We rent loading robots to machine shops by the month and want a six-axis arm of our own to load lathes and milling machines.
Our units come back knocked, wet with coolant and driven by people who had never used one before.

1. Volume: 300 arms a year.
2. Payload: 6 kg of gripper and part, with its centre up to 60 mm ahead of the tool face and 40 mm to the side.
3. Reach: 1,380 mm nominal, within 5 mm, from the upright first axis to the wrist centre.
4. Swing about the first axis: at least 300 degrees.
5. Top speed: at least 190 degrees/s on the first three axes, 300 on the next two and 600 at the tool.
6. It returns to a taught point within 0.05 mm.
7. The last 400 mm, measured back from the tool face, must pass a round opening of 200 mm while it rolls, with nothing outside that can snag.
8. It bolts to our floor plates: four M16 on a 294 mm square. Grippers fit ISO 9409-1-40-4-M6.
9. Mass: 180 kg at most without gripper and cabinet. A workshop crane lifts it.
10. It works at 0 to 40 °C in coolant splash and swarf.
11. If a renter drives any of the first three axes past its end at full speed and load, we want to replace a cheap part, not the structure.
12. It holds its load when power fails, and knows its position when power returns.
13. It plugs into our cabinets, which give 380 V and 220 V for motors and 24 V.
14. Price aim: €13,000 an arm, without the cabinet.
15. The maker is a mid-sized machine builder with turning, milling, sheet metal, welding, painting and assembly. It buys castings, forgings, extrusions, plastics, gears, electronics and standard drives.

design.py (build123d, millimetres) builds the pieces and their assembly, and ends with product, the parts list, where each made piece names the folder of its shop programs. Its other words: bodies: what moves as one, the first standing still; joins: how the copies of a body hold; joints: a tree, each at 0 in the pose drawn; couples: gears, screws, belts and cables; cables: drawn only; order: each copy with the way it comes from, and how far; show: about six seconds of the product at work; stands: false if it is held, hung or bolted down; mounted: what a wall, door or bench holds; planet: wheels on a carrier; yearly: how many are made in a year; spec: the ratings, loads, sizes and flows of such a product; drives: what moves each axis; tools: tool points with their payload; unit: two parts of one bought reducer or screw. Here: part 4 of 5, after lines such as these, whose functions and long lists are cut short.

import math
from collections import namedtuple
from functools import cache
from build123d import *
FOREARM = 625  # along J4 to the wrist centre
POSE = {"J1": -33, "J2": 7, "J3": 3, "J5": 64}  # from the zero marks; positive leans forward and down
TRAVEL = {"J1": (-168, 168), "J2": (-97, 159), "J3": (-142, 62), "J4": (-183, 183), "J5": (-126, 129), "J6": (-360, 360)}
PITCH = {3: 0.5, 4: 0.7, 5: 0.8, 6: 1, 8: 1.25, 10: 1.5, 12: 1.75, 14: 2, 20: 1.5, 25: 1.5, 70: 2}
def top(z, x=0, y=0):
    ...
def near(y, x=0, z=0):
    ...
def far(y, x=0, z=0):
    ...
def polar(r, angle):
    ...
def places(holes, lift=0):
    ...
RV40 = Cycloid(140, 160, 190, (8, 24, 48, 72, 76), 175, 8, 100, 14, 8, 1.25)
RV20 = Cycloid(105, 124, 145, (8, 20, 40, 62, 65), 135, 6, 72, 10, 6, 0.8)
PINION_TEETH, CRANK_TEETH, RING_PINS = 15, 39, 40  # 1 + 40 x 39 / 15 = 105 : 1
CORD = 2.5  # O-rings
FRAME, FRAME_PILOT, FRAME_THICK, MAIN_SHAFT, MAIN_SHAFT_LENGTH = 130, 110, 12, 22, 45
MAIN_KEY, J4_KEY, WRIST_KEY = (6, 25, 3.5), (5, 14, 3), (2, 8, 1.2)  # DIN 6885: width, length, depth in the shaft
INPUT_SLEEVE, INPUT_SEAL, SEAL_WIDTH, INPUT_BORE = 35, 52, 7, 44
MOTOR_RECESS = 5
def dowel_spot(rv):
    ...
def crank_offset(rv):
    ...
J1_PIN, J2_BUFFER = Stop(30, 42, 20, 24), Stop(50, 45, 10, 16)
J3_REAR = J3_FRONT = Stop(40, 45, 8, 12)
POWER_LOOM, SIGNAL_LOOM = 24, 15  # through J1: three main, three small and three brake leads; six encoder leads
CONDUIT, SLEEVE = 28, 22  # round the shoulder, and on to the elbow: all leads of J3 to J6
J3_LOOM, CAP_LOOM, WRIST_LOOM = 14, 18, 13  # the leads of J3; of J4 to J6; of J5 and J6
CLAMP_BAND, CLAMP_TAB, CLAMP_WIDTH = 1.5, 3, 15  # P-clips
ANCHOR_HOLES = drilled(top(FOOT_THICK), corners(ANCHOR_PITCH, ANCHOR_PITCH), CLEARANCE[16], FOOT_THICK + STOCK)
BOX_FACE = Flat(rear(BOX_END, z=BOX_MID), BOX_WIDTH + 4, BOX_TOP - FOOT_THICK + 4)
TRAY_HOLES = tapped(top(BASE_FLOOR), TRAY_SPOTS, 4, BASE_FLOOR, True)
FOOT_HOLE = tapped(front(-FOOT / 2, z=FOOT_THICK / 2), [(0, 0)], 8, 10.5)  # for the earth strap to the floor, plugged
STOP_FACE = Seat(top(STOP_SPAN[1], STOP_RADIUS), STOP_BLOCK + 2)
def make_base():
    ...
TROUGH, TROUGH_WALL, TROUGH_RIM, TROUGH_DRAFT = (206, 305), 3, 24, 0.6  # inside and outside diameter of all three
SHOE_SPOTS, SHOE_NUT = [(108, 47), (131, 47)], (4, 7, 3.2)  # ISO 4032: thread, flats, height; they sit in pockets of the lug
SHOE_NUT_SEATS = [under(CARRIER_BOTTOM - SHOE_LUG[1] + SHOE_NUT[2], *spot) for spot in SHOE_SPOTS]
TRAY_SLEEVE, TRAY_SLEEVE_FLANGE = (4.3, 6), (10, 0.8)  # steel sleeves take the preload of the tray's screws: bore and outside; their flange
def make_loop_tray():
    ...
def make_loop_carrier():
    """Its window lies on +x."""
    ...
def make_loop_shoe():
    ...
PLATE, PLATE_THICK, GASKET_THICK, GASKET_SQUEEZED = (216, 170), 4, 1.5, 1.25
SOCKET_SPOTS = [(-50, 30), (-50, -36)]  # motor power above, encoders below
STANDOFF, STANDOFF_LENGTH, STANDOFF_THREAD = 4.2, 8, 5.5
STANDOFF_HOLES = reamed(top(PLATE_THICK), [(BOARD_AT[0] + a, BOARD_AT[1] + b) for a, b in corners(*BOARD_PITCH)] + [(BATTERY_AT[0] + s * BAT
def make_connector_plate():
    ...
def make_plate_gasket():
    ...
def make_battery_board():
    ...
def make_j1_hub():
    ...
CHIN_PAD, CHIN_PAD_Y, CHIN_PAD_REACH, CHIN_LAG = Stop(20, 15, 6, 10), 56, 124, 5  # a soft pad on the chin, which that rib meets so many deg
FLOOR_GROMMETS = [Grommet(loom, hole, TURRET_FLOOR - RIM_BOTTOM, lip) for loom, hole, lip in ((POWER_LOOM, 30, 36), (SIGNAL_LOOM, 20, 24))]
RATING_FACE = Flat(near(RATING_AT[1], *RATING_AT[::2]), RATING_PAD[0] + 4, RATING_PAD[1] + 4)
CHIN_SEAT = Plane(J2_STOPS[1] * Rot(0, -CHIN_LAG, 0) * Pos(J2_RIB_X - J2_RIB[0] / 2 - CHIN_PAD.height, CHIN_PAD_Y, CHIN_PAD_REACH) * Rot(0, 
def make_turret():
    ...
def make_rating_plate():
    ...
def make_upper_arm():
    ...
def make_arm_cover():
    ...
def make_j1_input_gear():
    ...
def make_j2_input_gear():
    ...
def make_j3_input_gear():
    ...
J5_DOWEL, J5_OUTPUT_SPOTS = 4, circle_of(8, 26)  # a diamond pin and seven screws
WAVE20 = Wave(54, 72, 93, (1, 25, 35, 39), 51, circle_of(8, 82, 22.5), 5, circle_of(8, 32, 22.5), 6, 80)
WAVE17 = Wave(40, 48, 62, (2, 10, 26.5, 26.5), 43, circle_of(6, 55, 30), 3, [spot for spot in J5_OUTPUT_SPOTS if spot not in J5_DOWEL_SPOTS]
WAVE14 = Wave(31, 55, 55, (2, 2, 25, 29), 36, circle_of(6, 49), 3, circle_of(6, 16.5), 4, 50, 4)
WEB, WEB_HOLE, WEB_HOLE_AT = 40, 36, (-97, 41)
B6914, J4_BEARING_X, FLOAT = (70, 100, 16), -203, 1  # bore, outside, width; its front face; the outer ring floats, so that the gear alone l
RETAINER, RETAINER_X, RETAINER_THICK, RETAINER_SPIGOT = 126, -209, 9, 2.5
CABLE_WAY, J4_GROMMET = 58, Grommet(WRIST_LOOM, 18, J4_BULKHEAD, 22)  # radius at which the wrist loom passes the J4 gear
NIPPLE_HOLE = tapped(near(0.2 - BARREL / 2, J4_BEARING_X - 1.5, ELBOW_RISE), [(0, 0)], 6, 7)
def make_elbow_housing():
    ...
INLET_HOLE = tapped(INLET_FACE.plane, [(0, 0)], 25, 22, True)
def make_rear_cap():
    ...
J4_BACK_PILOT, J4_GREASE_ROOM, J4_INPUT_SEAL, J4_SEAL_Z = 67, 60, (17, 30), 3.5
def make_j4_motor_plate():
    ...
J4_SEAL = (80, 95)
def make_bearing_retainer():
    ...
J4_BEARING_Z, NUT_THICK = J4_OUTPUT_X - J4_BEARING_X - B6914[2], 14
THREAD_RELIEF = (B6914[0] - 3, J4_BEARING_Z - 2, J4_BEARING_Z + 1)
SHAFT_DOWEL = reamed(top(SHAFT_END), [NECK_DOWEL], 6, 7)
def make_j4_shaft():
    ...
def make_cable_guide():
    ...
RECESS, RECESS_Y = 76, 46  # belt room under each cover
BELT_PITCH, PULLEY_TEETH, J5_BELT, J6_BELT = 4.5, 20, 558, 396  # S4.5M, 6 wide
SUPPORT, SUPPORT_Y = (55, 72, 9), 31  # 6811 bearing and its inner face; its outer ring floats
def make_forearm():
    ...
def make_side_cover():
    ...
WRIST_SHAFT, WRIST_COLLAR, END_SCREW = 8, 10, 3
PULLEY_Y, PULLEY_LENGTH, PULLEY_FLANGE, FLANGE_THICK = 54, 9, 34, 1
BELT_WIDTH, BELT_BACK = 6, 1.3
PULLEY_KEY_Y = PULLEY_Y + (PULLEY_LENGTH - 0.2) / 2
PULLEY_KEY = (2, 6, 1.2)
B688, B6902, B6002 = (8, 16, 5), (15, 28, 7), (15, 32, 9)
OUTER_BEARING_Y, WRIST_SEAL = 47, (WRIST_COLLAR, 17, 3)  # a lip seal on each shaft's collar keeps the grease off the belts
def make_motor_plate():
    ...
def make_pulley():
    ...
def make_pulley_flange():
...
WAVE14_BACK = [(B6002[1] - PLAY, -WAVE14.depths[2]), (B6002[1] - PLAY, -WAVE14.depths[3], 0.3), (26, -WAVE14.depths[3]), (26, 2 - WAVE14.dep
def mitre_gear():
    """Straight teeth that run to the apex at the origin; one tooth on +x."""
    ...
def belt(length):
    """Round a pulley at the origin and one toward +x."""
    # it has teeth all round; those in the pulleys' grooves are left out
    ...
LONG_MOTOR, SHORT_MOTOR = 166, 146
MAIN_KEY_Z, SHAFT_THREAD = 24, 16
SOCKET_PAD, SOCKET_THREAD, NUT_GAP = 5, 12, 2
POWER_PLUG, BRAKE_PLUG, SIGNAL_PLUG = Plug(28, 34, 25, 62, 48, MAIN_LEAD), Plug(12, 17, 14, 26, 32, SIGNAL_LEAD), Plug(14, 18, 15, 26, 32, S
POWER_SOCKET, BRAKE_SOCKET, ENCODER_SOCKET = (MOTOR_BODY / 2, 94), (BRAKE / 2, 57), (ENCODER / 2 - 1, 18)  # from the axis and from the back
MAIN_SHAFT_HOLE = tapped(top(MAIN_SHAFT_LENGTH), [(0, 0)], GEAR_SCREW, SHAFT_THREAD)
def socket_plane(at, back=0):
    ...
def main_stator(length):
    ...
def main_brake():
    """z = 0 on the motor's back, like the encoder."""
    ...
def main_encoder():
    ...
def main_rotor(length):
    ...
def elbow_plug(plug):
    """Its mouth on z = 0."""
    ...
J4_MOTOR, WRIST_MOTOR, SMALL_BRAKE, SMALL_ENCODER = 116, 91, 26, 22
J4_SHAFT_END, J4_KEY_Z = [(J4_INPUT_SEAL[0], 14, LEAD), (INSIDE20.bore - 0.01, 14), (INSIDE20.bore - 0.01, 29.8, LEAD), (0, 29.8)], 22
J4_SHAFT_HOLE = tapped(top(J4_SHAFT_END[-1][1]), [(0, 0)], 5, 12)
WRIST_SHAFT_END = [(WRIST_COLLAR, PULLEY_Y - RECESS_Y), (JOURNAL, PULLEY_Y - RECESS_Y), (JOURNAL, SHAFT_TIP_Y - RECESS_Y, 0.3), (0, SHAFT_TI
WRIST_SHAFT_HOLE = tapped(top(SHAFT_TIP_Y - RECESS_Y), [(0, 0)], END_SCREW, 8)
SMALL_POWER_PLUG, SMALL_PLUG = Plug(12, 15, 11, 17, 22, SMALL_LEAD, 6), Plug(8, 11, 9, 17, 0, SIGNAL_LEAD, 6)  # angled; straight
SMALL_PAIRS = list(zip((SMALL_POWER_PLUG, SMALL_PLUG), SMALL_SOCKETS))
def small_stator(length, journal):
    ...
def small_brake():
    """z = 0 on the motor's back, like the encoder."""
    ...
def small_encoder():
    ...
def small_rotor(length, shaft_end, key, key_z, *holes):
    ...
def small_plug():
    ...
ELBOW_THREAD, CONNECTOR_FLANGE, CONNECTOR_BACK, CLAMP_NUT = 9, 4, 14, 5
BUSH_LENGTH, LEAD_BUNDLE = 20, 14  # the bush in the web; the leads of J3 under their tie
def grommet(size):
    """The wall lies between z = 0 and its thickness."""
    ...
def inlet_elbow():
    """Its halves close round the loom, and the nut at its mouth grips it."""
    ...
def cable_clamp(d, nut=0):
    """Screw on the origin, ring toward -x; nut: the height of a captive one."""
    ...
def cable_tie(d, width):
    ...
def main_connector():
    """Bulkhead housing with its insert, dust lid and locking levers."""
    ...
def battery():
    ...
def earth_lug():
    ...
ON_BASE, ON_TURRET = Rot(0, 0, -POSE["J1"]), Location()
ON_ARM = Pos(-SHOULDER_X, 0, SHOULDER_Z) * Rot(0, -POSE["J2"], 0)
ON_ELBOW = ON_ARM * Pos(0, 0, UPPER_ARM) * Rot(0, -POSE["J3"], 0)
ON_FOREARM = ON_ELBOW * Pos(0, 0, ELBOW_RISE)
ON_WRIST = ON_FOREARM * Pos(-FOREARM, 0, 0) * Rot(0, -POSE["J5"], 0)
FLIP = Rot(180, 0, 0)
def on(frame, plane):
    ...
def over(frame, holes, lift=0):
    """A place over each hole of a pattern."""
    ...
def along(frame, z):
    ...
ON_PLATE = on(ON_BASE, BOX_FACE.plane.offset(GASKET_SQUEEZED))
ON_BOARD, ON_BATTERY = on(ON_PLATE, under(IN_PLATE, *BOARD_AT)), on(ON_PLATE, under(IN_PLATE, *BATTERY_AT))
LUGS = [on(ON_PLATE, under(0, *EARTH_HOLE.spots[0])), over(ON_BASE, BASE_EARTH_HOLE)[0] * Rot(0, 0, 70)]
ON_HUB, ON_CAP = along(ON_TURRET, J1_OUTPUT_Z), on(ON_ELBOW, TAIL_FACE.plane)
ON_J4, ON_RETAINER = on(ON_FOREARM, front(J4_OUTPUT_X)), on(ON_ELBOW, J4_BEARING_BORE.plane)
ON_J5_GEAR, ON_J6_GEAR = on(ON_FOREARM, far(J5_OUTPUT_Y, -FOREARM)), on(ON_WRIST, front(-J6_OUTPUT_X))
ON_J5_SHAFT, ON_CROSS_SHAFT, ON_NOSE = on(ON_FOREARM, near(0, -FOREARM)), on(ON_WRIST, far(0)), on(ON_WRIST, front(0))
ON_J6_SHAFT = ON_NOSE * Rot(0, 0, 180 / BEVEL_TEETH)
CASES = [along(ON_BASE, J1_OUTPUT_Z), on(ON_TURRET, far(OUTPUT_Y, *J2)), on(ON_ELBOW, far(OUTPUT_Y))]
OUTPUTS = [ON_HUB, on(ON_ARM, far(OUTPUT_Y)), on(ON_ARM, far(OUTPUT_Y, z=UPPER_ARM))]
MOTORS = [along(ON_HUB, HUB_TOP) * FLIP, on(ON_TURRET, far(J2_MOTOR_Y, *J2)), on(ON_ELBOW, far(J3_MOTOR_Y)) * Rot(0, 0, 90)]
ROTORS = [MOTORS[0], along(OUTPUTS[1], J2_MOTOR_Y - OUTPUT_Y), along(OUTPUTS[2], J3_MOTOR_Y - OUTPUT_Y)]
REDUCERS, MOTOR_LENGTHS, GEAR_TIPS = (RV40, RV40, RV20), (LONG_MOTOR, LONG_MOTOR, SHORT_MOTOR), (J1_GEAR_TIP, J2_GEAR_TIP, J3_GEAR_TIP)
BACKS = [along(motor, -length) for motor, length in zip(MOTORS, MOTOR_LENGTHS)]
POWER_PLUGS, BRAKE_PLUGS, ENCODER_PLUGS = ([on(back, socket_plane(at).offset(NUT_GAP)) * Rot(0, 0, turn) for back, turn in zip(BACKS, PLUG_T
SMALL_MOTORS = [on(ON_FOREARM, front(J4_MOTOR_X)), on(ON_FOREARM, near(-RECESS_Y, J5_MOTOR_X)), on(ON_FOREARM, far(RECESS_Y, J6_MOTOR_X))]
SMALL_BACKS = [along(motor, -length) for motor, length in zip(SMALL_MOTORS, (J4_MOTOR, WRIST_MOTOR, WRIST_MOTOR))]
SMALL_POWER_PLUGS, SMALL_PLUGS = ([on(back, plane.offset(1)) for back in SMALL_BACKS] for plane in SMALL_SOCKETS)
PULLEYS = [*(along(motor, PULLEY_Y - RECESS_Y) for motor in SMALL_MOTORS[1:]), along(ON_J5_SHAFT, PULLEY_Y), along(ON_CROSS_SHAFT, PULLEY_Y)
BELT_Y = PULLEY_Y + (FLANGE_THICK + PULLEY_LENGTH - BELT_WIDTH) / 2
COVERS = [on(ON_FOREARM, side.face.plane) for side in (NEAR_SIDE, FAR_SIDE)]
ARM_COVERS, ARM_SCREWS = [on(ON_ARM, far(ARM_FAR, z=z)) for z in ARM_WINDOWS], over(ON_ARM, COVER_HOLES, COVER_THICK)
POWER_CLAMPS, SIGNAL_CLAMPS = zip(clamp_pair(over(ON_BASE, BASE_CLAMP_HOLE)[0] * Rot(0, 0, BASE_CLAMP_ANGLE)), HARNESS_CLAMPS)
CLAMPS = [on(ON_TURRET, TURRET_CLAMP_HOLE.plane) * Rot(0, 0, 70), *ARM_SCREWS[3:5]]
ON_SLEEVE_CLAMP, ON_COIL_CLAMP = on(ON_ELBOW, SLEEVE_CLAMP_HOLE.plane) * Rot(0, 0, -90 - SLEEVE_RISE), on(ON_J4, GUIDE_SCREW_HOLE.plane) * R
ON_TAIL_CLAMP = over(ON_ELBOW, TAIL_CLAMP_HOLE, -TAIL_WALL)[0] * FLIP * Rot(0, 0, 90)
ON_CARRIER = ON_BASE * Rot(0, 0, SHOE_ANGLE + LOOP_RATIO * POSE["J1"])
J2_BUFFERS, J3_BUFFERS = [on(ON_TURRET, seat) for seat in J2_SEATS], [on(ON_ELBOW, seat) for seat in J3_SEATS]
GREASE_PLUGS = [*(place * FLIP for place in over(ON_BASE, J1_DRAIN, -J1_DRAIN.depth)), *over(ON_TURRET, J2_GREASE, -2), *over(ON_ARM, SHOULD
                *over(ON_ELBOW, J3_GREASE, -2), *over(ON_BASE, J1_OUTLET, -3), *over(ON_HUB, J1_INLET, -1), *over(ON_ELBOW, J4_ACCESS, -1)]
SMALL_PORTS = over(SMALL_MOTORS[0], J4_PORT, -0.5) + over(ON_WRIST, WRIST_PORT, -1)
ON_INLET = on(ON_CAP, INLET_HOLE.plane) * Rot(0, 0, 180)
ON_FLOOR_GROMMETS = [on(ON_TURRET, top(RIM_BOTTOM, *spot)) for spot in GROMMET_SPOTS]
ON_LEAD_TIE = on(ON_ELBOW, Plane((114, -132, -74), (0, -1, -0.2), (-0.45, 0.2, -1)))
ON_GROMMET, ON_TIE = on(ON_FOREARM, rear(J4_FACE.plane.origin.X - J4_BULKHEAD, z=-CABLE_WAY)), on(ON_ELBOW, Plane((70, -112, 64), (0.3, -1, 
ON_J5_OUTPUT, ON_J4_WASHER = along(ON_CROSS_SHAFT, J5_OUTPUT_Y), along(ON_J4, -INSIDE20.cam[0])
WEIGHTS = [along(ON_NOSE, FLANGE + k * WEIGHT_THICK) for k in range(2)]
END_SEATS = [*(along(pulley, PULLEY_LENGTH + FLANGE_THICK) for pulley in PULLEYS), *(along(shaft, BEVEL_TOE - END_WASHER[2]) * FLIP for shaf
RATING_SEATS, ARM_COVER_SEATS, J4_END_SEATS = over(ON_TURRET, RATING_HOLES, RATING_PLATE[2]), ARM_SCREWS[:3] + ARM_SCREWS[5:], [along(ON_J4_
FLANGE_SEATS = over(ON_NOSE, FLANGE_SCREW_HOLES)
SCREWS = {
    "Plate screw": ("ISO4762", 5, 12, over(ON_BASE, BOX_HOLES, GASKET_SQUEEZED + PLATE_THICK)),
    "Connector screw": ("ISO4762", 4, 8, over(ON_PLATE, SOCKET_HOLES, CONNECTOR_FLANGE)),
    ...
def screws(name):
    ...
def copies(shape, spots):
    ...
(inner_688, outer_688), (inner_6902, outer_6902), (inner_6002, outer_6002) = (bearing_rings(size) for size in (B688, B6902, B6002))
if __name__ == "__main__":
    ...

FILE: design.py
    (inner_6811, outer_6811), (inner_6914, outer_6914) = floating_rings(SUPPORT), floating_rings(B6914, 0.45)
    inner_tip, outer_tip = bearing_rings(TIP_BEARING)
    at_688 = [along(shaft, OUTER_BEARING_Y) for shaft in (ON_J5_SHAFT, ON_CROSS_SHAFT)]
    at_6902 = [along(ON_CROSS_SHAFT, BEVEL_BACK + 2), along(ON_J6_SHAFT, BEVEL_BACK)]
    at_cranks = [[output * Pos(side * crank_offset(rv), 0, 0) for side in (1, -1)] for output, rv in zip(OUTPUTS, REDUCERS)]
    at_pilot_rings = [along(case, -rv.depths[2] - PILOT_GROOVE) for case, rv in zip(CASES, REDUCERS)]
    at_face_rings = [along(output, CORD / 2 - GROOVE_DEEP) for output in OUTPUTS]
    at_dowels = [output * Pos(*dowel_spot(rv), -DOWEL_DEPTH) for output, rv in zip(OUTPUTS, REDUCERS)]
    at_wrist_keys = [along(ON_J5_SHAFT, sum(J5_WAVE_HUB) / 2), along(ON_CROSS_SHAFT, BEVEL_KEY_Z), along(ON_J6_SHAFT, BEVEL_KEY_Z), along(ON_J6_SHAFT, sum(J6_WAVE_HUB) / 2)]

    assembly = Compound(children=[
        ON_BASE * make_base(),  # Base-1
        *copies(ring(*ANCHOR_WASHER), over(ON_BASE, ANCHOR_HOLES)),  # Anchor washer
        *copies(anchor_bolt(), over(ON_BASE, ANCHOR_HOLES, ANCHOR_WASHER[2])),  # Anchor bolt
        on(ON_BASE, BOX_FACE.plane) * make_plate_gasket(),  # Plate gasket-1
        ON_PLATE * make_connector_plate(),  # Connector plate-1
        *screws("Plate screw"),  # Plate screw
        ON_PLATE * Pos(*SOCKET_SPOTS[0], PLATE_THICK) * main_connector(),  # Main connector-1
        ON_PLATE * Pos(*SOCKET_SPOTS[1], PLATE_THICK) * main_connector(),  # Encoder connector-1
        *screws("Connector screw"),  # Connector screw
        *copies(standoff(), [place * FLIP for place in over(ON_PLATE, STANDOFF_HOLES)]),  # Standoff
        ON_BOARD * make_battery_board(),  # Battery board-1
        ON_BATTERY * battery(),  # Battery-1
        *screws("Standoff screw"),  # Standoff screw
        *copies(earth_lug(), LUGS),  # Earth lug
        *screws("Earth screw"),  # Earth screw
        *copies(cable_clamp(POWER_LOOM), POWER_CLAMPS),  # Harness clamp
        *copies(cable_clamp(SIGNAL_LOOM), SIGNAL_CLAMPS),  # Signal clamp
        *screws("Loom screw"),  # Loom screw
        ON_BASE * make_loop_tray(),  # Loop tray-1
        *copies(tray_sleeve(), over(ON_BASE, TRAY_HOLES)),  # Tray sleeve
        *screws("Tray screw"),  # Tray screw
        ON_CARRIER * make_loop_carrier(),  # Loop carrier-1
        ON_CARRIER * make_loop_shoe(),  # Loop shoe-1
        *screws("Shoe screw"),  # Shoe screw
        *copies(hex_nut(*SHOE_NUT), [on(ON_CARRIER, seat) for seat in SHOE_NUT_SEATS]),  # Shoe nut
        *copies(cable_clamp(CONDUIT), CLAMPS),  # Cable clamp
        ON_SLEEVE_CLAMP * cable_clamp(SLEEVE),  # Sleeve clamp-1
        *screws("Clamp screw"),  # Clamp screw
        on(ON_BASE, STOP_FACE.plane) * stop_pin(J1_PIN),  # J1 stop pin-1
        *copies(buffer(J2_BUFFER), J2_BUFFERS),  # J2 buffer
        on(ON_TURRET, CHIN_SEAT) * buffer(CHIN_PAD),  # Chin pad-1
        J3_BUFFERS[0] * buffer(J3_REAR),  # J3 rear buffer-1
        J3_BUFFERS[1] * buffer(J3_FRONT),  # J3 front buffer-1
        over(ON_BASE, FOOT_HOLE, -0.5)[0] * set_screw(8, 8),  # Foot plug-1
        *copies(set_screw(10, 10), GREASE_PLUGS),  # Grease plug
        *copies(set_screw(6, 6), SMALL_PORTS),  # Small grease plug
        *copies(set_screw(4, 5), over(ON_J5_SHAFT, J5_PORTS, -0.5)),  # J5 grease plug
        on(ON_ELBOW, NIPPLE_HOLE.plane) * grease_nipple(),  # Grease nipple-1

        *copies(cycloid_case(RV40), CASES[:2]),  # Reducer case
        *copies(cycloid_output(RV40), OUTPUTS[:2]),  # Reducer output
        *copies(cycloid_crank(RV40), at_cranks[0] + at_cranks[1]),  # Reducer crank
        *copies(o_ring(pilot_ring(RV40)), at_pilot_rings[:2]),  # Pilot O-ring
        *copies(o_ring(face_ring(RV40)), at_face_rings[:2]),  # Face O-ring
        *copies(diamond_pin(RV40.dowel, 2 * DOWEL_DEPTH), at_dowels[:2]),  # Output dowel
        *screws("Case screw"),  # Case screw
        *screws("Output screw"),  # Output screw
        CASES[2] * cycloid_case(RV20),  # J3 reducer case-1
        OUTPUTS[2] * cycloid_output(RV20),  # J3 reducer output-1
        *copies(cycloid_crank(RV20), at_cranks[2]),  # J3 reducer crank
        at_pilot_rings[2] * o_ring(pilot_ring(RV20)),  # J3 pilot O-ring-1
        at_face_rings[2] * o_ring(face_ring(RV20)),  # J3 face O-ring-1
        at_dowels[2] * diamond_pin(RV20.dowel, 2 * DOWEL_DEPTH),  # J3 dowel-1
        *screws("J3 case screw"),  # J3 case screw
        *screws("J3 output screw"),  # J3 output screw

        *copies(main_stator(LONG_MOTOR), MOTORS[:2]),  # Motor stator
        *copies(main_rotor(LONG_MOTOR), ROTORS[:2]),  # Motor rotor
        *copies(main_brake(), BACKS[:2]),  # Motor brake
        *copies(main_encoder(), BACKS[:2]),  # Motor encoder
        MOTORS[2] * main_stator(SHORT_MOTOR),  # J3 stator-1
        ROTORS[2] * main_rotor(SHORT_MOTOR),  # J3 rotor-1
        BACKS[2] * main_brake(),  # J3 brake-1
        BACKS[2] * main_encoder(),  # J3 encoder-1
        *screws("Motor screw"),  # Motor screw
        *copies(elbow_plug(POWER_PLUG), POWER_PLUGS),  # Power plug
        *copies(elbow_plug(BRAKE_PLUG), BRAKE_PLUGS),  # Brake plug
        *copies(elbow_plug(SIGNAL_PLUG), ENCODER_PLUGS),  # Signal plug
        *copies(lip_seal(INPUT_SLEEVE, INPUT_SEAL), [along(motor, MOTOR_RECESS + 1) for motor in MOTORS]),  # Input seal
        *copies(parallel_key(MAIN_KEY, MAIN_SHAFT), [along(rotor, MAIN_KEY_Z) for rotor in ROTORS]),  # Motor key
        ROTORS[0] * make_j1_input_gear(),  # J1 input gear-1
        ROTORS[1] * make_j2_input_gear(),  # J2 input gear-1
        ROTORS[2] * make_j3_input_gear(),  # J3 input gear-1
        *screws("J1 gear screw"),  # J1 gear screw
        *screws("J2 gear screw"),  # J2 gear screw
        *screws("J3 gear screw"),  # J3 gear screw

        ON_HUB * make_j1_hub(),  # J1 hub-1
        *screws("Hub screw"),  # Hub screw
        ON_TURRET * make_turret(),  # Turret-1
        on(ON_TURRET, RATING_FACE.plane) * make_rating_plate(),  # Rating plate-1
        *screws("Rating screw"),  # Rating screw
        ON_FLOOR_GROMMETS[0] * grommet(FLOOR_GROMMETS[0]),  # Floor bush-1
        ON_FLOOR_GROMMETS[1] * grommet(FLOOR_GROMMETS[1]),  # Signal bush-1
        ON_ARM * make_upper_arm(),  # Upper arm-1
        *copies(make_arm_cover(), ARM_COVERS),  # Arm cover
        *copies(ring(*LOCK_WASHER[5]), ARM_COVER_SEATS + J4_END_SEATS),  # Lock washer
        *screws("Arm cover screw"),  # Arm cover screw

        ON_ELBOW * make_elbow_housing(),  # Elbow housing-1
        on(ON_ELBOW, far(-BUSH_LENGTH / 2, *WEB_HOLE_AT)) * ring(SLEEVE, WEB_HOLE - 1, BUSH_LENGTH),  # Conduit bush-1
        ON_TIE * cable_tie(SLEEVE, 4.8),  # Cable tie-1
        ON_LEAD_TIE * cable_tie(LEAD_BUNDLE, 3.6),  # Lead tie-1
        ON_GROMMET * grommet(J4_GROMMET),  # Grommet-1
        ON_TAIL_CLAMP * cable_clamp(WRIST_LOOM, CLAMP_NUT),  # Tail clamp-1
        *screws("Tail clamp screw"),  # Tail clamp screw
        ON_CAP * make_rear_cap(),  # Rear cap-1
        *screws("Cap screw"),  # Cap screw
        ON_INLET * inlet_elbow(),  # Inlet elbow-1
        ON_J4 * wave_case(WAVE20, INSIDE20, WAVE20_BACK),  # J4 circular spline-1
        ON_J4 * wave_output(WAVE20, INSIDE20),  # J4 flexspline-1
        ON_J4 * wave_generator(WAVE20, INSIDE20),  # J4 wave generator-1
        ON_J4_WASHER * ring(*J4_WASHER),  # J4 end washer-1
        *screws("J4 end screw"),  # J4 end screw
        SMALL_MOTORS[0] * make_j4_motor_plate(),  # J4 motor plate-1
        along(SMALL_MOTORS[0], J4_SEAL_Z) * lip_seal(*J4_INPUT_SEAL),  # J4 input seal-1
        *screws("J4 case screw"),  # J4 case screw
        SMALL_MOTORS[0] * small_stator(J4_MOTOR, J4_SHAFT_END[0][0]),  # J4 stator-1
        SMALL_MOTORS[0] * small_rotor(J4_MOTOR, J4_SHAFT_END, J4_KEY, J4_KEY_Z, J4_SHAFT_HOLE),  # J4 rotor-1
        SMALL_BACKS[0] * small_brake(),  # J4 brake-1
        SMALL_BACKS[0] * small_encoder(),  # J4 encoder-1
        along(SMALL_MOTORS[0], J4_KEY_Z) * parallel_key(J4_KEY, INSIDE20.bore),  # J4 key-1
        *screws("J4 motor screw"),  # J4 motor screw
        *copies(elbow_plug(SMALL_POWER_PLUG), SMALL_POWER_PLUGS),  # Small power plug
        *copies(small_plug(), SMALL_PLUGS),  # Small plug
        ON_J4 * make_j4_shaft(),  # J4 shaft-1
        *screws("J4 output screw"),  # J4 output screw
        ON_J4 * make_cable_guide(),  # Cable guide-1
        ON_COIL_CLAMP * cable_clamp(WRIST_LOOM),  # Coil clamp-1
        *screws("Guide screw"),  # Guide screw
        along(ON_J4, J4_BEARING_Z) * inner_6914,  # J4 bearing inner-1
        along(ON_J4, J4_BEARING_Z) * outer_6914,  # J4 bearing outer-1
        along(ON_J4, J4_BEARING_Z) * lock_nut(),  # Lock nut-1
        ON_RETAINER * make_bearing_retainer(),  # Bearing retainer-1
        along(ON_RETAINER, RETAINER_THICK) * FLIP * lip_seal(*J4_SEAL),  # J4 seal-1
        *screws("Retainer screw"),  # Retainer screw

        ON_FOREARM * make_forearm(),  # Forearm-1
        over(ON_J4, SHAFT_DOWEL, -SHAFT_DOWEL.depth)[0] * dowel(6, 14),  # Neck dowel-1
        *screws("Neck screw"),  # Neck screw
        *copies(make_side_cover(), COVERS),  # Side cover
        *screws("Cover screw"),  # Cover screw
        *copies(small_stator(WRIST_MOTOR, WRIST_COLLAR), SMALL_MOTORS[1:]),  # Wrist stator
        *copies(small_rotor(WRIST_MOTOR, WRIST_SHAFT_END, PULLEY_KEY, PULLEY_KEY_Y - RECESS_Y, WRIST_SHAFT_HOLE), SMALL_MOTORS[1:]),  # Wrist rotor
        *copies(small_brake(), SMALL_BACKS[1:]),  # Wrist brake
        *copies(small_encoder(), SMALL_BACKS[1:]),  # Wrist encoder
        *copies(make_motor_plate(), SMALL_MOTORS[1:]),  # Motor plate
        *screws("Wrist motor screw"),  # Wrist motor screw
        *screws("Tension screw"),  # Tension screw
        *copies(make_pulley(), PULLEYS),  # Pulley
        *copies(parallel_key(PULLEY_KEY, WRIST_SHAFT), [along(pulley, PULLEY_KEY_Y - PULLEY_Y) for pulley in PULLEYS]),  # Pulley key

        *copies(make_pulley_flange(), [along(pulley, PULLEY_LENGTH) for pulley in PULLEYS]),  # Pulley flange
        *copies(make_pulley_spacer(), [along(place, B688[2]) for place in at_688]),  # Pulley spacer
        *copies(ring(*LOCK_WASHER[3]), END_SEATS + RATING_SEATS),  # Small lock washer
        *screws("End screw"),  # End screw
        on(ON_FOREARM, near(-BELT_Y, -FOREARM)) * belt(J5_BELT),  # J5 belt-1
        on(ON_FOREARM, far(BELT_Y, -FOREARM)) * belt(J6_BELT),  # J6 belt-1

        ON_J5_GEAR * wave_case(WAVE17, INSIDE17, WAVE17_BACK),  # J5 circular spline-1
        ON_J5_OUTPUT * wave_output(WAVE17, INSIDE17, J5_OUTPUT_DOWELS),  # J5 flexspline-1
        over(ON_J5_OUTPUT, J5_OUTPUT_DOWELS, -J5_OUTPUT_DOWELS.depth)[0] * Rot(0, 0, 90) * diamond_pin(J5_DOWEL, 2 * J5_OUTPUT_DOWELS.depth),  # J5 dowel-1
        ON_J5_GEAR * wave_generator(WAVE17, INSIDE17),  # J5 wave generator-1
        ON_J5_SHAFT * make_j5_input_housing(),  # J5 input housing-1
        ON_J5_SHAFT * make_j5_bearing_cap(),  # J5 bearing cap-1
        *screws("Bearing cap screw"),  # Bearing cap screw
        ON_J5_SHAFT * make_j5_input_shaft(),  # J5 input shaft-1
        along(ON_J5_SHAFT, J5_WAVE_HUB[0] - CLIP_THICK) * e_clip(),  # Wave clip-1
        along(ON_J5_SHAFT, TIP_BEARING_Y) * inner_tip,  # Tip bearing inner-1
        along(ON_J5_SHAFT, TIP_BEARING_Y) * outer_tip,  # Tip bearing outer-1
        *screws("J5 case screw"),  # J5 case screw
        *screws("J5 output screw"),  # J5 output screw
        *copies(parallel_key(WRIST_KEY, WRIST_SHAFT), at_wrist_keys),  # Wrist key
        *copies(lip_seal(*WRIST_SEAL), [along(ON_J5_SHAFT, J5_SEAL_Y) * FLIP, along(ON_CROSS_SHAFT, CROSS_SEAL_Y) * FLIP]),  # Wrist seal
        *copies(inner_688, at_688),  # Bearing 688 inner
        *copies(outer_688, at_688),  # Bearing 688 outer
        *copies(inner_6902, at_6902),  # Bearing 6902 inner
        *copies(outer_6902, at_6902),  # Bearing 6902 outer
        along(ON_J6_SHAFT, J6_BEARING_X) * inner_6002,  # Bearing 6002 inner-1
        along(ON_J6_SHAFT, J6_BEARING_X) * outer_6002,  # Bearing 6002 outer-1
        along(ON_CROSS_SHAFT, SUPPORT_Y) * inner_6811,  # Bearing 6811 inner-1
        along(ON_CROSS_SHAFT, SUPPORT_Y) * outer_6811,  # Bearing 6811 outer-1
        ON_WRIST * make_wrist_body(),  # Wrist body-1
        ON_CROSS_SHAFT * make_trunnion(),  # Trunnion-1
        *screws("Trunnion screw"),  # Trunnion screw
        ON_CROSS_SHAFT * make_cross_shaft(),  # Cross shaft-1
        ON_J6_SHAFT * make_j6_input_shaft(),  # J6 input shaft-1
        *copies(mitre_gear(), [ON_CROSS_SHAFT, ON_J6_SHAFT]),  # Mitre gear
        *copies(ring(WRIST_SHAFT + 0.1, 18, SHIM), [along(shaft, BEVEL_HUB) for shaft in (ON_CROSS_SHAFT, ON_J6_SHAFT)]),  # Gear shim
        *copies(ring(*END_WASHER), [along(shaft, BEVEL_TOE - END_WASHER[2]) for shaft in (ON_CROSS_SHAFT, ON_J6_SHAFT)]),  # End washer
        ON_J6_GEAR * wave_case(WAVE14, INSIDE14, WAVE14_BACK),  # J6 circular spline-1
        ON_J6_GEAR * wave_output(WAVE14, INSIDE14),  # J6 flexspline-1
        along(ON_J6_SHAFT, J6_OUTPUT_X) * wave_generator(WAVE14, INSIDE14),  # J6 wave generator-1
        *screws("J6 case screw"),  # J6 case screw
        ON_NOSE * make_wrist_nose(),  # Wrist nose-1
        *screws("Nose screw"),  # Nose screw
        ON_NOSE * make_tool_flange(),  # Tool flange-1
        *copies(ring(*LOCK_WASHER[4]), FLANGE_SEATS),  # Flange lock washer
        *screws("Flange screw"),  # Flange screw
        *copies(test_weight(), WEIGHTS),  # Test weight
        *screws("Weight screw"),  # Weight screw
    ])


# ---------------------------------------------------------------- product
def point(frame, x=0, y=0, z=0):
    return [round(v, 3) for v in (frame * Pos(x, y, z)).position]


def way(frame, x=0, y=0, z=1):
    return [round(v, 6) for v in (frame * Pos(x, y, z)).position - frame.position]


def some(name, first=1, last=None):
    return [f"{name}-{k}" for k in range(first, (last or first) + 1)]


def every(*names):
    """All copies of a screw; the one copy of anything else."""
    return [copy for name in names for copy in some(name, 1, len(SCREWS[name][3]) if name in SCREWS else 1)]


def nth(k, *names):
    return [f"{name}-{k}" for name in names]


def made(name, material, finish, **more):
    return {name: {"folder": name.lower().replace(" ", "_"), "material": material, "finish": finish, **more}}


def bought(name, sold_as, finish="steel", **more):
    return {name: {"bought": sold_as, "finish": finish, **more}}


def thread(male, d, pitch, plane, start, end):
    return {"male": male, "d": d, "pitch": pitch, "from": point(plane.location, z=start), "to": point(plane.location, z=end)}


def threads_of(holes):
    return [thread(False, holes.d, PITCH[holes.d], Plane(place), 0, -holes.depth) for place in places(holes)]


def stud_thread(m, length):
    return [thread(True, m, PITCH[m], Plane.XY, 0, -length)]


def socket_thread(plug, plane):
    return [thread(True, plug.thread, 1, plane, SOCKET_THREAD, 0)]


def nut_thread(plug):
    return [thread(False, plug.thread, 1, Plane.XY, 0, plug.grip)]


def cycloid_unit(name, sold_as, rv, grams):
    return {**bought(f"{name} case", sold_as, "blackened steel", grams=grams[0]), **bought(f"{name} output", sold_as, grams=grams[1], threads=threads_of(cycloid_holes(rv))), **bought(f"{name} crank", sold_as, grams=grams[2])}


def wave_unit(name, sold_as, wave, inside, grams):
    return {**bought(f"{name} circular spline", sold_as, grams=grams[0]), **bought(f"{name} flexspline", sold_as, grams=grams[1], threads=threads_of(wave_holes(wave, inside))), **bought(f"{name} wave generator", sold_as, grams=grams[2])}


def motor_unit(name, sold_as, grams, threads):
    finishes = {"stator": "black paint", "rotor": "steel", "brake": "black paint", "encoder": "black paint"}
    return {f"{name} {part}": {"bought": sold_as, "finish": finish, "grams": g, "threads": t} for (part, finish), g, t in zip(finishes.items(), grams, threads)}


def main_motor_threads(length):
    return socket_thread(POWER_PLUG, socket_plane(POWER_SOCKET, length)), threads_of(MAIN_SHAFT_HOLE), socket_thread(BRAKE_PLUG, socket_plane(BRAKE_SOCKET)), socket_thread(SIGNAL_PLUG, socket_plane(ENCODER_SOCKET))


def bearing(name, sold_as, inner={}, outer={}):
    return bought(f"{name} inner", sold_as, **inner) | bought(f"{name} outer", sold_as, **outer)


def key_name(key):
    return f"parallel key DIN 6885 A {key[0]} x {key[0]} x {key[1]}"


def hinge(name, carrier, body, frame, axis=(0, 0, 1)):
    travel = {"range": [end - POSE.get(name, 0) for end in TRAVEL[name]]} if name in TRAVEL else {}
    return {"name": name, "type": "hinge", "on": carrier, "moves": body, "at": point(frame), "axis": way(frame, *axis), **travel}


def put(what, frame=ON_TURRET, side=(0, 0, 1), travel=60):
    return {"put": [what] if isinstance(what, str) else what, "from": way(frame, *side), "travel": travel}


def drive_in(name, first=1, last=None):
    """A step for screws that go in the same way."""
    length, spots = SCREWS[name][2:]
    return put(some(name, first, last or len(spots)), spots[first - 1], travel=length + 10)


def aside(name, first, *steps):
    return {"group": name, "steps": [{"put": [first] if isinstance(first, str) else first}, *steps]}


def cable(d, finish, *stops):
    """Stops are (body, frame, point, direction)."""
    return {"d": d, "finish": finish, "through": [[body, point(frame, *at), way(frame, *heading)] for body, frame, at, heading in stops]}


def into_plug(body, frame, plug):
    return body, frame, (plug.reach, 0, plug.height), (-1, 0, 0)


ORANGE, IRON, CAST_ALUMINIUM, BAR_ALUMINIUM, SHAFT_STEEL = "#f2461e paint", "ductile iron", "aluminium A356", "aluminium 6061-T6", "alloy steel 42CrMo4"
GEAR_STEEL, RUBBER = "case-hardening steel 16MnCr5", {"finish": "black rubber", "material": "rubber NBR"}
UP, DOWN, NEAR, FAR, FORWARD, BACK = (0, 0, 1), (0, 0, -1), (0, -1, 0), (0, 1, 0), (-1, 0, 0), (1, 0, 0)
SIDEWAYS = BACK  # of a shaft or a plug that stands along z
SMALL_THREADS = [thread(True, plug.thread, 1, plane, plug.grip + 1, 0) for plug, plane in SMALL_PAIRS]
PLANET_RATIO = CRANK_TEETH / PINION_TEETH

PIECES = {
    **made("Base", IRON, ORANGE), **made("Connector plate", "mild steel S235", ORANGE), **made("Plate gasket", "rubber NBR", "black rubber"), **made("Battery board", "FR4", "FR4"),
    **made("Loop tray", "PA6", "white plastic"), **made("Loop carrier", "PA6", "white plastic"), **made("Loop shoe", "PA12", "white plastic"), **made("J5 bearing cap", "steel C45", "blackened steel"),
    **made("J1 hub", IRON, "blackened steel"), **made("Turret", IRON, ORANGE), **made("Rating plate", "stainless steel 304", "stainless steel"),
    **made("J1 input gear", GEAR_STEEL, "steel"), **made("J2 input gear", GEAR_STEEL, "steel"), **made("J3 input gear", GEAR_STEEL, "steel"),
    **made("Upper arm", IRON, ORANGE), **made("Arm cover", "mild steel S235", ORANGE), **made("Elbow housing", CAST_ALUMINIUM, ORANGE), **made("Rear cap", CAST_ALUMINIUM, ORANGE),
    **made("J4 motor plate", BAR_ALUMINIUM, "aluminium"), **made("Bearing retainer", "steel C45", "blackened steel"), **made("J4 shaft", IRON, ORANGE), **made("Cable guide", "PA6", "white plastic"),
    **made("Forearm", CAST_ALUMINIUM, ORANGE), **made("Side cover", CAST_ALUMINIUM, ORANGE), **made("Motor plate", "mild steel S235", "zinc steel"),
    **made("Pulley", BAR_ALUMINIUM, "aluminium"), **made("Pulley flange", "steel DC01", "zinc steel"), **made("Pulley spacer", "steel C45", "steel"),
    **made("J5 input shaft", SHAFT_STEEL, "steel"), **made("Cross shaft", SHAFT_STEEL, "steel"), **made("J6 input shaft", SHAFT_STEEL, "steel"),
    **made("J5 input housing", "steel C45", "blackened steel"), **made("Trunnion", "steel C45", "blackened steel"), **made("Wrist body", CAST_ALUMINIUM, ORANGE),
    **made("Wrist nose", BAR_ALUMINIUM, ORANGE), **made("Tool flange", SHAFT_STEEL, "blackened steel"), **bought("Test weight", "test weight 3 kg", "blackened steel", grams=3000, prop=True),

    **cycloid_unit("Reducer", "cycloidal reducer RV-40E, 105:1, 412 N m", RV40, (3000, 5700, 300)),
    **cycloid_unit("J3 reducer", "cycloidal reducer RV-20E, 105:1, 167 N m", RV20, (1600, 2860, 120)),
    **wave_unit("J4", "strain wave reducer unit size 20, 80:1, 34 N m", WAVE20, INSIDE20, (620, 240, 120)),
    **wave_unit("J5", "flat strain wave reducer unit size 17, 100:1, 16 N m, 37 N m peak", WAVE17, INSIDE17, (250, 120, 90)),
    **wave_unit("J6", "flat strain wave reducer unit size 14, 50:1, 3.7 N m, 12 N m peak", WAVE14, INSIDE14, (230, 65, 55)),
    **motor_unit("Motor", "servo motor 130 frame 1.5 kW 4.8 N m 380 V with 24 V brake and absolute encoder", (4500, 1600, 1100, 400), main_motor_threads(LONG_MOTOR)),
    **motor_unit("J3", "servo motor 130 frame 750 W 2.4 N m 380 V with 24 V brake and absolute encoder", (3200, 1100, 1100, 400), main_motor_threads(SHORT_MOTOR)),
    **motor_unit("J4", "servo motor 60 frame 200 W 0.64 N m with 24 V brake and absolute encoder", (700, 250, 350, 60), ([], threads_of(J4_SHAFT_HOLE), [], SMALL_THREADS)),
    **motor_unit("Wrist", "servo motor 60 frame 100 W 0.32 N m with 24 V brake and absolute encoder", (420, 140, 300, 60), ([], threads_of(WRIST_SHAFT_HOLE), [], SMALL_THREADS)),
    **bought("Mitre gear", "mitre gear module 1, 24 teeth, hardened and lapped", grams=26),
    **bought("J5 belt", f"timing belt S4.5M {J5_BELT} x {BELT_WIDTH}", **RUBBER, grams=12), **bought("J6 belt", f"timing belt S4.5M {J6_BELT} x {BELT_WIDTH}", **RUBBER, grams=9),
    **bearing("Bearing 688", "BEARING 688"), **bearing("Bearing 6902", "BEARING 6902"), **bearing("Bearing 6002", "BEARING 6002"), **bearing("Tip bearing", "ball bearing MR105 5 x 10 x 3"),
    **bearing("Bearing 6811", "ball bearing 6811-2RS 55 x 72 x 9", {"grams": 30}, {"grams": 53}), **bearing("J4 bearing", "ball bearing 6914 C3 70 x 100 x 16", {"grams": 150}, {"grams": 200}),
    **bought("Lock nut", "self-locking nut KMK 14 M70 x 2", grams=220, threads=[thread(False, B6914[0], PITCH[B6914[0]], Plane.XY, 0, -NUT_THICK)]),
    **bought("Input seal", "shaft seal 35 x 52 x 7", **RUBBER, grams=12), **bought("J4 seal", "shaft seal 80 x 95 x 7", **RUBBER, grams=24),
    **bought("J4 input seal", "shaft seal 17 x 30 x 7", **RUBBER, grams=6), **bought("Wrist seal", "shaft seal G 10 x 17 x 3", **RUBBER, grams=1),
    **{name: {"bought": f"ORING {bore}x{CORD}"} for name, bore in (("Pilot O-ring", pilot_ring(RV40)), ("Face O-ring", face_ring(RV40)), ("J3 pilot O-ring", pilot_ring(RV20)), ("J3 face O-ring", face_ring(RV20)))},
    **bought("Motor key", key_name(MAIN_KEY)), **bought("J4 key", key_name(J4_KEY)), **bought("Wrist key", key_name(WRIST_KEY)), **bought("Pulley key", key_name(PULLEY_KEY)),
    **bought("Output dowel", "diamond locating pin 8 x 20, hardened"), **bought("J3 dowel", "diamond locating pin 6 x 20, hardened"), **bought("J5 dowel", "diamond locating pin 4 x 8, hardened"), **bought("Neck dowel", "ISO2338 6x14"),
    **{name: {"bought": "serrated lock washer {} x {} x {}".format(*LOCK_WASHER[m]), "finish": "zinc steel"} for name, m in (("Small lock washer", 3), ("Flange lock washer", 4), ("Lock washer", 5))},
    **bought("Tray sleeve", f"flanged steel spacer sleeve {TRAY_SLEEVE[0]} x {TRAY_SLEEVE[1]} x {TROUGH_WALL}", "zinc steel"),
    **bought("Foot plug", "ISO4026 M8x8", ORANGE), **bought("Grease plug", "ISO4026 M10x10"), **bought("Small grease plug", "ISO4026 M6x6"), **bought("J5 grease plug", "ISO4026 M4x5"),
    **bought("Grease nipple", "grease nipple DIN 71412 A M6", ORANGE, grams=3, threads=stud_thread(6, NIPPLE_THREAD)),
    **bought("Anchor bolt", "concrete anchor bolt M16", ORANGE), **bought("Anchor washer", "ISO7089 M16", ORANGE), **bought("End washer", "washer 3.2 x 11 x 1"),
    **bought("J4 end washer", "washer 5.3 x 20 x 1.5"), **bought("Gear shim", "shim ring 8 x 18 x 0.5"), **bought("Wave clip", "DIN6799 6"),
    **bought("Standoff", "blind self-clinching standoff M3 x 8, knurled", "zinc steel", threads=[thread(False, 3, PITCH[3], top(STANDOFF_LENGTH), 0, -STANDOFF_THREAD)]),
    **bought("J1 stop pin", f"stop pin {J1_PIN.d} x {J1_PIN.height}, tough steel with a polyurethane sleeve, M{J1_PIN.thread} stud", "blackened steel", grams=180, threads=stud_thread(J1_PIN.thread, J1_PIN.stud)),
    **{name: {"bought": f"buffer {stop.d} x {stop.height}, {kind} on a steel plate with an M{stop.thread} stud", "finish": "black rubber", "grams": grams, "threads": stud_thread(stop.thread, stop.stud)}
       for name, stop, kind, grams in (("J2 buffer", J2_BUFFER, "polyurethane 95 Shore A", 160), ("Chin pad", CHIN_PAD, "cellular polyurethane", 12),
                                       ("J3 rear buffer", J3_REAR, "polyurethane 85 Shore A", 95), ("J3 front buffer", J3_FRONT, "polyurethane 85 Shore A", 95))},
    **bought("Main connector", "heavy-duty connector, bulkhead housing 16 B with lid, pin insert of 40 poles and earth, 16 A 500 V, coded", "dark grey paint", grams=260),
    **bought("Encoder connector", "heavy-duty connector, bulkhead housing 16 B with lid, socket insert of 72 poles and earth, 10 A 250 V, coded", "dark grey paint", grams=260),
    **bought("Power plug", "motor plug M28, angled, 4 poles 25 A", "#39423c paint", grams=90, threads=nut_thread(POWER_PLUG)),
    **bought("Brake plug", "brake plug M12, angled, 2 poles 4 A", "chrome", grams=30, threads=nut_thread(BRAKE_PLUG)),
    **bought("Signal plug", "signal plug M14, angled, 10 poles 3 A", "chrome", grams=35, threads=nut_thread(SIGNAL_PLUG)),
    **bought("Small power plug", "motor plug M12, M-coded, angled, 5 poles and earth, 8 A 630 V", "black plastic", grams=14, threads=nut_thread(SMALL_POWER_PLUG)),
    **bought("Small plug", "encoder plug M8, 6 poles 1.5 A 30 V", "black plastic", grams=6, threads=nut_thread(SMALL_PLUG)),
    **bought("Inlet elbow", "conduit elbow M25 x 1.5 in two halves, with a clamping nut", "black plastic", grams=25, threads=stud_thread(INLET_HOLE.d, ELBOW_THREAD)),
    **{name: {"bought": f"P-clip {d} with rubber lining", "finish": "zinc steel", "grams": grams}
       for name, d, grams in (("Harness clamp", POWER_LOOM, 14), ("Signal clamp", SIGNAL_LOOM, 10), ("Cable clamp", CONDUIT, 16), ("Sleeve clamp", SLEEVE, 13), ("Coil clamp", WRIST_LOOM, 9))},
    **bought("Tail clamp", f"P-clip {WRIST_LOOM} with rubber lining and a captive M5 nut", "zinc steel", grams=11, threads=[thread(False, 5, PITCH[5], top(CLAMP_TAB), 0, CLAMP_NUT)]),
    **{name: {"bought": f"split rubber grommet with two lips for loom {size.loom}, hole {size.hole}, wall {size.wall}", **RUBBER, "grams": grams}
       for name, size, grams in (("Floor bush", FLOOR_GROMMETS[0], 7), ("Signal bush", FLOOR_GROMMETS[1], 4), ("Grommet", J4_GROMMET, 4))},
    **bought("Lead tie", "cable tie 3.6 x 100", "white plastic", material="PA6", grams=1),
    **bought("Conduit bush", "split rubber bush 35 x 20 for sleeve 22", **RUBBER, grams=14), **bought("Cable tie", "cable tie 4.8 x 120", "white plastic", material="PA6", grams=1),
    **bought("Earth lug", "toothed ring terminal M4, 2.5 mm2", "brass", grams=2),
    **bought("Battery", "encoder battery 3.6 V 5.4 Ah, two ER14505 primary cells in a holder with lead", "black plastic", grams=50),
    **{name: {"bought": f"{standard} M{m}x{length}"} for name, (standard, m, length, _) in SCREWS.items()},
    "Shoe nut": {"bought": f"ISO4032 M{SHOE_NUT[0]}"},
}
for name in ("Cap screw", "Neck screw", "Nose screw"):
    PIECES[name]["finish"] = ORANGE
for name in ("Motor screw", "Rating screw"):
    PIECES[name]["finish"] = "zinc steel"
PIECES["J4 shaft"]["threads"] = [thread(True, B6914[0], PITCH[B6914[0]], Plane.XY, J4_BEARING_Z - NUT_THICK - 3, THREAD_RELIEF[1])]

MOTOR_CASE, PULLEY_SET = ("stator", "brake", "encoder"), ("Pulley", "Pulley key", "Pulley flange", "Small lock washer", "End screw")


def motor_parts(name, k=1, parts=MOTOR_CASE + ("rotor",)):
    return [f"{name} {part}-{k}" for part in parts]


def plugs(k):
    return nth(k, "Power plug", "Brake plug", "Signal plug")


def small_plugs(k):
    return nth(k, "Small power plug", "Small plug")


def wave_parts(name):
    return every(f"{name} circular spline", f"{name} flexspline", f"{name} wave generator")


def rings(name, k=1):
    return nth(k, f"{name} inner", f"{name} outer")


BODIES = {
    "base": ["Base-1"],
    "turret": every("Turret", "J1 hub", "Hub screw", "Rating plate", "Rating screw", "Floor bush", "Signal bush", "Chin pad", "Reducer output", "Face O-ring", "Output dowel") + some("Output screw", 1, 6) + some("Small lock washer", 8, 11)
    + motor_parts("Motor", 1, MOTOR_CASE) + motor_parts("Motor", 2, MOTOR_CASE) + some("Motor screw", 1, 8) + plugs(1) + plugs(2) + some("Input seal", 1, 2)
    + nth(2, "Reducer case", "Pilot O-ring") + ["Grease plug-3", "Grease plug-8"] + some("Case screw", 17, 32) + some("J2 buffer", 1, 2) + nth(1, "Cable clamp", "Clamp screw") + nth(2, "Harness clamp", "Signal clamp", "Loom screw"),
    "loop carrier": every("Loop carrier", "Loop shoe", "Shoe screw") + some("Shoe nut", 1, 2),
    "upper arm": every("Upper arm", "Arm cover screw", "J3 reducer output", "J3 face O-ring", "J3 dowel", "J3 output screw") + nth(2, "Reducer output", "Face O-ring", "Output dowel")
    + some("Output screw", 7, 12) + some("Arm cover", 1, 2) + some("Lock washer", 1, 6) + some("Cable clamp", 2, 3) + some("Clamp screw", 2, 3) + some("Grease plug", 4, 5),
    "elbow": every("Elbow housing", "J3 reducer case", "J3 pilot O-ring", "J3 case screw", "Rear cap", "Cap screw", "Inlet elbow", "Conduit bush", "Sleeve clamp", "Cable tie", "Lead tie", "Grommet", "Tail clamp", "Tail clamp screw", "J4 circular spline", "J4 motor plate", "J4 input seal",
                   "J4 case screw", "J4 motor screw", "J4 bearing outer", "Bearing retainer", "J4 seal", "Retainer screw", "Grease nipple", "Small grease plug")
    + motor_parts("J3", 1, MOTOR_CASE) + motor_parts("J4", 1, MOTOR_CASE) + some("Motor screw", 9, 12) + plugs(3) + small_plugs(1) + every("J3 rear buffer", "J3 front buffer") + ["Input seal-3", "Clamp screw-4", "Grease plug-6", "Grease plug-9"],
    "forearm": every("Forearm", "J4 flexspline", "J4 shaft", "J4 output screw", "Cable guide", "Coil clamp", "Guide screw", "J4 bearing inner", "Lock nut", "Neck dowel", "Neck screw", "Cover screw", "Wrist motor screw", "Tension screw",
                     "J5 belt", "J6 belt", "J5 circular spline", "J5 input housing", "J5 bearing cap", "Bearing cap screw", "Wrist seal", "J5 case screw", "Bearing 688 outer", "Bearing 6811 outer") + some("Side cover", 1, 2) + some("Motor plate", 1, 2)
    + motor_parts("Wrist", 1, MOTOR_CASE) + motor_parts("Wrist", 2, MOTOR_CASE) + small_plugs(2) + small_plugs(3) + some("J5 grease plug", 1, 2),
    "wrist": every("Wrist body", "J5 flexspline", "J5 dowel", "J5 output screw", "Trunnion", "Trunnion screw", "Bearing 6811 inner", "Tip bearing outer", "Bearing 6002 outer", "J6 circular spline", "J6 case screw", "Wrist nose", "Nose screw")
    + some("Bearing 6902 outer", 1, 2) + nth(2, "Bearing 688 outer", "Wrist seal", "Small grease plug"),
    "flange": every("Tool flange", "J6 flexspline", "Flange screw", "Weight screw") + some("Flange lock washer", 1, 6) + some("Test weight", 1, 2),
    "J1 rotor": every("Motor rotor", "Motor key", "J1 input gear", "J1 gear screw"),
    "J2 rotor": nth(2, "Motor rotor", "Motor key") + every("J2 input gear", "J2 gear screw"),
    "J3 rotor": every("J3 rotor", "J3 input gear", "J3 gear screw") + ["Motor key-3"],
    "J4 rotor": every("J4 rotor", "J4 key", "J4 wave generator", "J4 end washer", "J4 end screw") + ["Lock washer-7"],
    "J5 rotor": nth(1, "Wrist rotor", *PULLEY_SET),
    "J6 rotor": nth(2, "Wrist rotor", *PULLEY_SET),
    "J5 input": every("J5 input shaft", "J5 wave generator", "Wave clip", "Tip bearing inner", "Wrist key", "Bearing 688 inner", "Pulley spacer") + nth(3, *PULLEY_SET),
    "cross shaft": every("Cross shaft", "Mitre gear", "Gear shim", "End washer", "Bearing 6902 inner") + nth(2, "Wrist key", "Bearing 688 inner", "Pulley spacer") + nth(4, *PULLEY_SET) + nth(5, "Small lock washer", "End screw"),
    "J6 input": every("J6 input shaft", "J6 wave generator", "Bearing 6002 inner") + nth(2, "Mitre gear", "Gear shim", "End washer", "Bearing 6902 inner") + some("Wrist key", 3, 4) + some("Small lock washer", 6, 7) + some("End screw", 6, 7),
}
# crank: joint, copy, case, carrier, place, its turns to one of the joint
CRANKS = {f"J{k + 1} crank {n + 1}": (f"J{k + 1}", copy, case, carrier, OUTPUTS[k] * Pos((1 - 2 * n) * crank_offset(REDUCERS[k]), 0, 0), turns)
          for k, (pair, case, carrier, turns) in enumerate([(some("Reducer crank", 1, 2), "Reducer case-1", "turret", -RING_PINS), (some("Reducer crank", 3, 4), "Reducer case-2", "upper arm", RING_PINS),
                                                            (some("J3 reducer crank", 1, 2), "J3 reducer case-1", "upper arm", -RING_PINS)]) for n, copy in enumerate(pair)}
BODIES |= {name: [crank[1]] for name, crank in CRANKS.items()}


def motor_group(k, name, number):
    return aside(f"J{k} motor", motor_parts(name, number), put(f"Motor key-{k}", ROTORS[k - 1], SIDEWAYS, 10), put(f"J{k} input gear-1", ROTORS[k - 1]), drive_in(f"J{k} gear screw"))


def fit_motor(k, name, number):
    motor = MOTORS[k - 1]
    past_shoulder = [way(motor, 0, 0, -GEAR_TIPS[k - 1] - 3), way(motor, 25, 0, 0), way(motor, 0, 0, -200)]
    return [put(f"Input seal-{k}", motor, DOWN), motor_group(k, name, number), {"put": [f"@J{k} motor"], "path": past_shoulder}, put(some("Motor screw", 4 * k - 3, 4 * k), motor, DOWN, 360), put(plugs(k), motor, SIDEWAYS, 14)]


def fit_reducer(k, parts, pilot, face, pin):
    return [aside(f"J{k} reducer", parts, put(pilot, CASES[k - 1], DOWN), put([face, pin], CASES[k - 1])), put(f"@J{k} reducer", CASES[k - 1], UP, 160)]


def fit_buffers(names, seats):
    return [put(name, seat, UP, 30) for name, seat in zip(names, seats)]


def fit_pulley(k):
    return [put(f"Pulley key-{k}", PULLEYS[k - 1], SIDEWAYS, 4), put(f"Pulley-{k}", PULLEYS[k - 1], UP, 20)]


def fit_belt_drive(k):
    motor = SMALL_MOTORS[k]
    return [aside(f"J{k + 4} motor", motor_parts("Wrist", k), put(f"Motor plate-{k}", motor), drive_in("Wrist motor screw", 4 * k - 3, 4 * k), put(small_plugs(k + 1), motor, FAR, 20), *fit_pulley(k)),
            put(f"@J{k + 4} motor", motor, UP, 120), drive_in("Tension screw", 4 * k - 3, 4 * k), put(f"Pulley spacer-{k}", motor, UP, 20), *fit_pulley(k + 2), put(f"J{k + 4} belt-1", motor, UP, 20),
            put([f"Pulley flange-{k}", f"Pulley flange-{k + 2}"], motor, UP, 20), put([f"Small lock washer-{k}", f"Small lock washer-{k + 2}"], motor, UP, 20), put([f"End screw-{k}", f"End screw-{k + 2}"], motor, UP, 20)]


def fit_mitre_gear(k, shaft):
    return [put(f"Gear shim-{k}", shaft, DOWN, 30), put(f"Wrist key-{k + 1}", shaft, SIDEWAYS, 4), put(f"Mitre gear-{k}", shaft, DOWN, 30), put(f"End washer-{k}", shaft, DOWN, 10),
            put(f"Small lock washer-{k + 4}", shaft, DOWN, 10), drive_in("End screw", k + 4, k + 4)]


# The harness comes ready-made, with crimped contacts, and is drawn through as the links go on. They are clipped into the plugs, and the split bushes, the elbow and the clips close round it.
ORDER = [
    {"put": ["Base-1"]}, put(some("Grease plug", 1, 2), side=DOWN, travel=170), put("Grease plug-7", ON_BASE, BACK, 180), put(some("Anchor washer", 1, 4)), put(some("Anchor bolt", 1, 4)),
    put("J1 stop pin-1"), put("Foot plug-1", ON_BASE, FORWARD, 20), put("Loop tray-1", travel=250), put(some("Tray sleeve", 1, 2), travel=250), drive_in("Tray screw"), put("Earth lug-2", travel=250), drive_in("Earth screw", 2, 2),
    *({"put": [name], "path": [[0, 0, 40], way(clamp, 10, 0, 0), [0, 0, 210]]} for name, clamp in (("Harness clamp-1", POWER_CLAMPS[0]), ("Signal clamp-1", SIGNAL_CLAMPS[0]))), drive_in("Loom screw", 1, 1),
    aside("connector plate", "Connector plate-1", put(some("Standoff", 1, 6), ON_PLATE), put(every("Main connector", "Encoder connector"), ON_PLATE), drive_in("Connector screw"),
          put(every("Battery board", "Battery", "Earth lug"), ON_PLATE, DOWN), drive_in("Standoff screw"), drive_in("Earth screw", 1, 1)),
    put("Plate gasket-1", ON_PLATE), put("@connector plate", ON_PLATE), drive_in("Plate screw"),
    *fit_reducer(1, every("Reducer case", "Reducer output") + some("Reducer crank", 1, 2), "Pilot O-ring-1", "Face O-ring-1", "Output dowel-1"), drive_in("Case screw", 1, 16),
    aside("loop carrier", "Loop carrier-1", put("Loop shoe-1", side=DOWN, travel=20), {"put": some("Shoe nut", 1, 2), "path": [[0, 0, -4], way(ON_CARRIER, 0, 20, 0)]}, drive_in("Shoe screw")), put("@loop carrier", travel=220),
    aside("turret", "Turret-1", put("J1 hub-1", side=DOWN, travel=100), drive_in("Hub screw"), put("Grease plug-8", side=BACK, travel=20), put(["Floor bush-1", "Signal bush-1"], side=DOWN), *fit_buffers(some("J2 buffer", 1, 2), J2_BUFFERS), put("Chin pad-1", CHIN_SEAT.location),
          put("Grease plug-3"), put("Rating plate-1", side=NEAR), put(some("Small lock washer", 8, 11), side=NEAR), drive_in("Rating screw")),
    put("@turret", travel=120), drive_in("Output screw", 1, 6), put("Harness clamp-2", POWER_CLAMPS[1], travel=20), put("Signal clamp-2", SIGNAL_CLAMPS[1], travel=20), drive_in("Loom screw", 2, 2), *fit_motor(1, "Motor", 1),
    *fit_reducer(2, nth(2, "Reducer case", "Reducer output") + some("Reducer crank", 3, 4), "Pilot O-ring-2", "Face O-ring-2", "Output dowel-2"), drive_in("Case screw", 17, 32), *fit_motor(2, "Motor", 2),
    put("Upper arm-1", side=FAR, travel=100), drive_in("Output screw", 7, 12), put(some("Grease plug", 4, 5) + some("Arm cover", 1, 2), side=FAR), put(some("Lock washer", 1, 6), side=FAR), drive_in("Arm cover screw"), put(some("Cable clamp", 1, 3), side=FAR), drive_in("Clamp screw", 1, 3),

    aside("elbow", "Elbow housing-1", *fit_buffers(every("J3 rear buffer", "J3 front buffer"), J3_BUFFERS), put(["Conduit bush-1", "Grease nipple-1"], side=NEAR), put("Grease plug-6", ON_ELBOW, DOWN), {"put": ["Sleeve clamp-1"], "path": [way(ON_SLEEVE_CLAMP), way(ON_ELBOW, 0, 60, 0)]}, drive_in("Clamp screw", 4, 4),
          *fit_reducer(3, every("J3 reducer case", "J3 reducer output") + some("J3 reducer crank", 1, 2), "J3 pilot O-ring-1", "J3 face O-ring-1", "J3 dowel-1"), drive_in("J3 case screw"), *fit_motor(3, "J3", 1),
          {"put": ["Grommet-1"], "path": [way(ON_ELBOW, 16, 0, 0), way(ON_ELBOW, 0, 0, 20), way(ON_ELBOW, 130, 0, 0)]}, put(wave_parts("J4")[:2], ON_ELBOW, BACK, 170),
          aside("J4 motor", motor_parts("J4"), aside("J4 plate", "J4 motor plate-1", put("J4 input seal-1", ON_J4, DOWN), put("Small grease plug-1", SMALL_PORTS[0])), put("@J4 plate", ON_J4), drive_in("J4 motor screw"),
                put("J4 key-1", ON_J4, SIDEWAYS, 6), put("J4 wave generator-1", ON_J4), put("J4 end washer-1", ON_J4), put("Lock washer-7", ON_J4), drive_in("J4 end screw")),
          put("@J4 motor", ON_ELBOW, BACK, 150), drive_in("J4 case screw"), put(small_plugs(1), ON_J4, FAR, 20), put("Grease plug-9", side=FAR), put("Tail clamp-1", ON_ELBOW, BACK, 40), drive_in("Tail clamp screw"),
          aside("J4 shaft", "J4 shaft-1", aside("retainer", "Bearing retainer-1", put("J4 seal-1", ON_J4)), put("@retainer", ON_J4, DOWN, 180), put(rings("J4 bearing"), ON_J4, DOWN, 170), put("Lock nut-1", ON_J4, DOWN, 150),
                put("Cable guide-1", ON_J4, DOWN, 130), put("Coil clamp-1", ON_COIL_CLAMP), drive_in("Guide screw"), put("Neck dowel-1", ON_J4)),
          put("@J4 shaft", ON_J4, UP, 200), drive_in("J4 output screw"), drive_in("Retainer screw")),
    put("@elbow", side=NEAR, travel=100), drive_in("J3 output screw"),
    put("Forearm-1", ON_J4), *({"put": some("Neck screw", 3 * k + 1, 3 * k + 3), "path": [way(ON_J4, 0, 0, 24), way(ON_J4, *polar(40, 90 * k + 45), 0)]} for k in range(4)),
    aside("wrist body", "Wrist body-1", put(rings("Tip bearing"), ON_J5_SHAFT), put("Small grease plug-2", SMALL_PORTS[1])), put("@wrist body", ON_NOSE, UP, 120),
    aside("J5 gear", wave_parts("J5")[:2], put("J5 dowel-1", ON_J5_OUTPUT)), put("@J5 gear", ON_J5_SHAFT), drive_in("J5 output screw"),
    aside("J5 housing", "J5 input housing-1", put(rings("Bearing 688"), ON_J5_SHAFT, DOWN), put("J5 bearing cap-1", ON_J5_SHAFT, DOWN), drive_in("Bearing cap screw"),
          put("Wrist seal-1", ON_J5_SHAFT, DOWN), put(some("J5 grease plug", 1, 2), ON_J5_SHAFT)),
    aside("J5 input", "J5 input shaft-1", put("Wrist key-1", ON_J5_SHAFT, SIDEWAYS, 4), put("J5 wave generator-1", ON_J5_SHAFT, DOWN), put("Wave clip-1", ON_J5_SHAFT, SIDEWAYS, 15), put("@J5 housing", ON_J5_SHAFT)),
    put("@J5 input", ON_J5_SHAFT), drive_in("J5 case screw"),
    aside("J6 input", "J6 input shaft-1", put(rings("Bearing 6902", 2), ON_NOSE, DOWN), put(rings("Bearing 6002"), ON_NOSE), *fit_mitre_gear(2, ON_J6_SHAFT), put("Wrist key-4", ON_J6_SHAFT, SIDEWAYS, 4)),
    put("@J6 input", ON_NOSE, UP, 80),
    aside("trunnion", "Trunnion-1", put(rings("Bearing 6811"), ON_CROSS_SHAFT, DOWN), put("Wrist seal-2", ON_CROSS_SHAFT, DOWN), put(rings("Bearing 688", 2), ON_CROSS_SHAFT)),
    aside("cross shaft", "Cross shaft-1", put(rings("Bearing 6902"), ON_CROSS_SHAFT), *fit_mitre_gear(1, ON_CROSS_SHAFT), put("@trunnion", ON_CROSS_SHAFT)),
    put("@cross shaft", ON_CROSS_SHAFT), drive_in("Trunnion screw"),
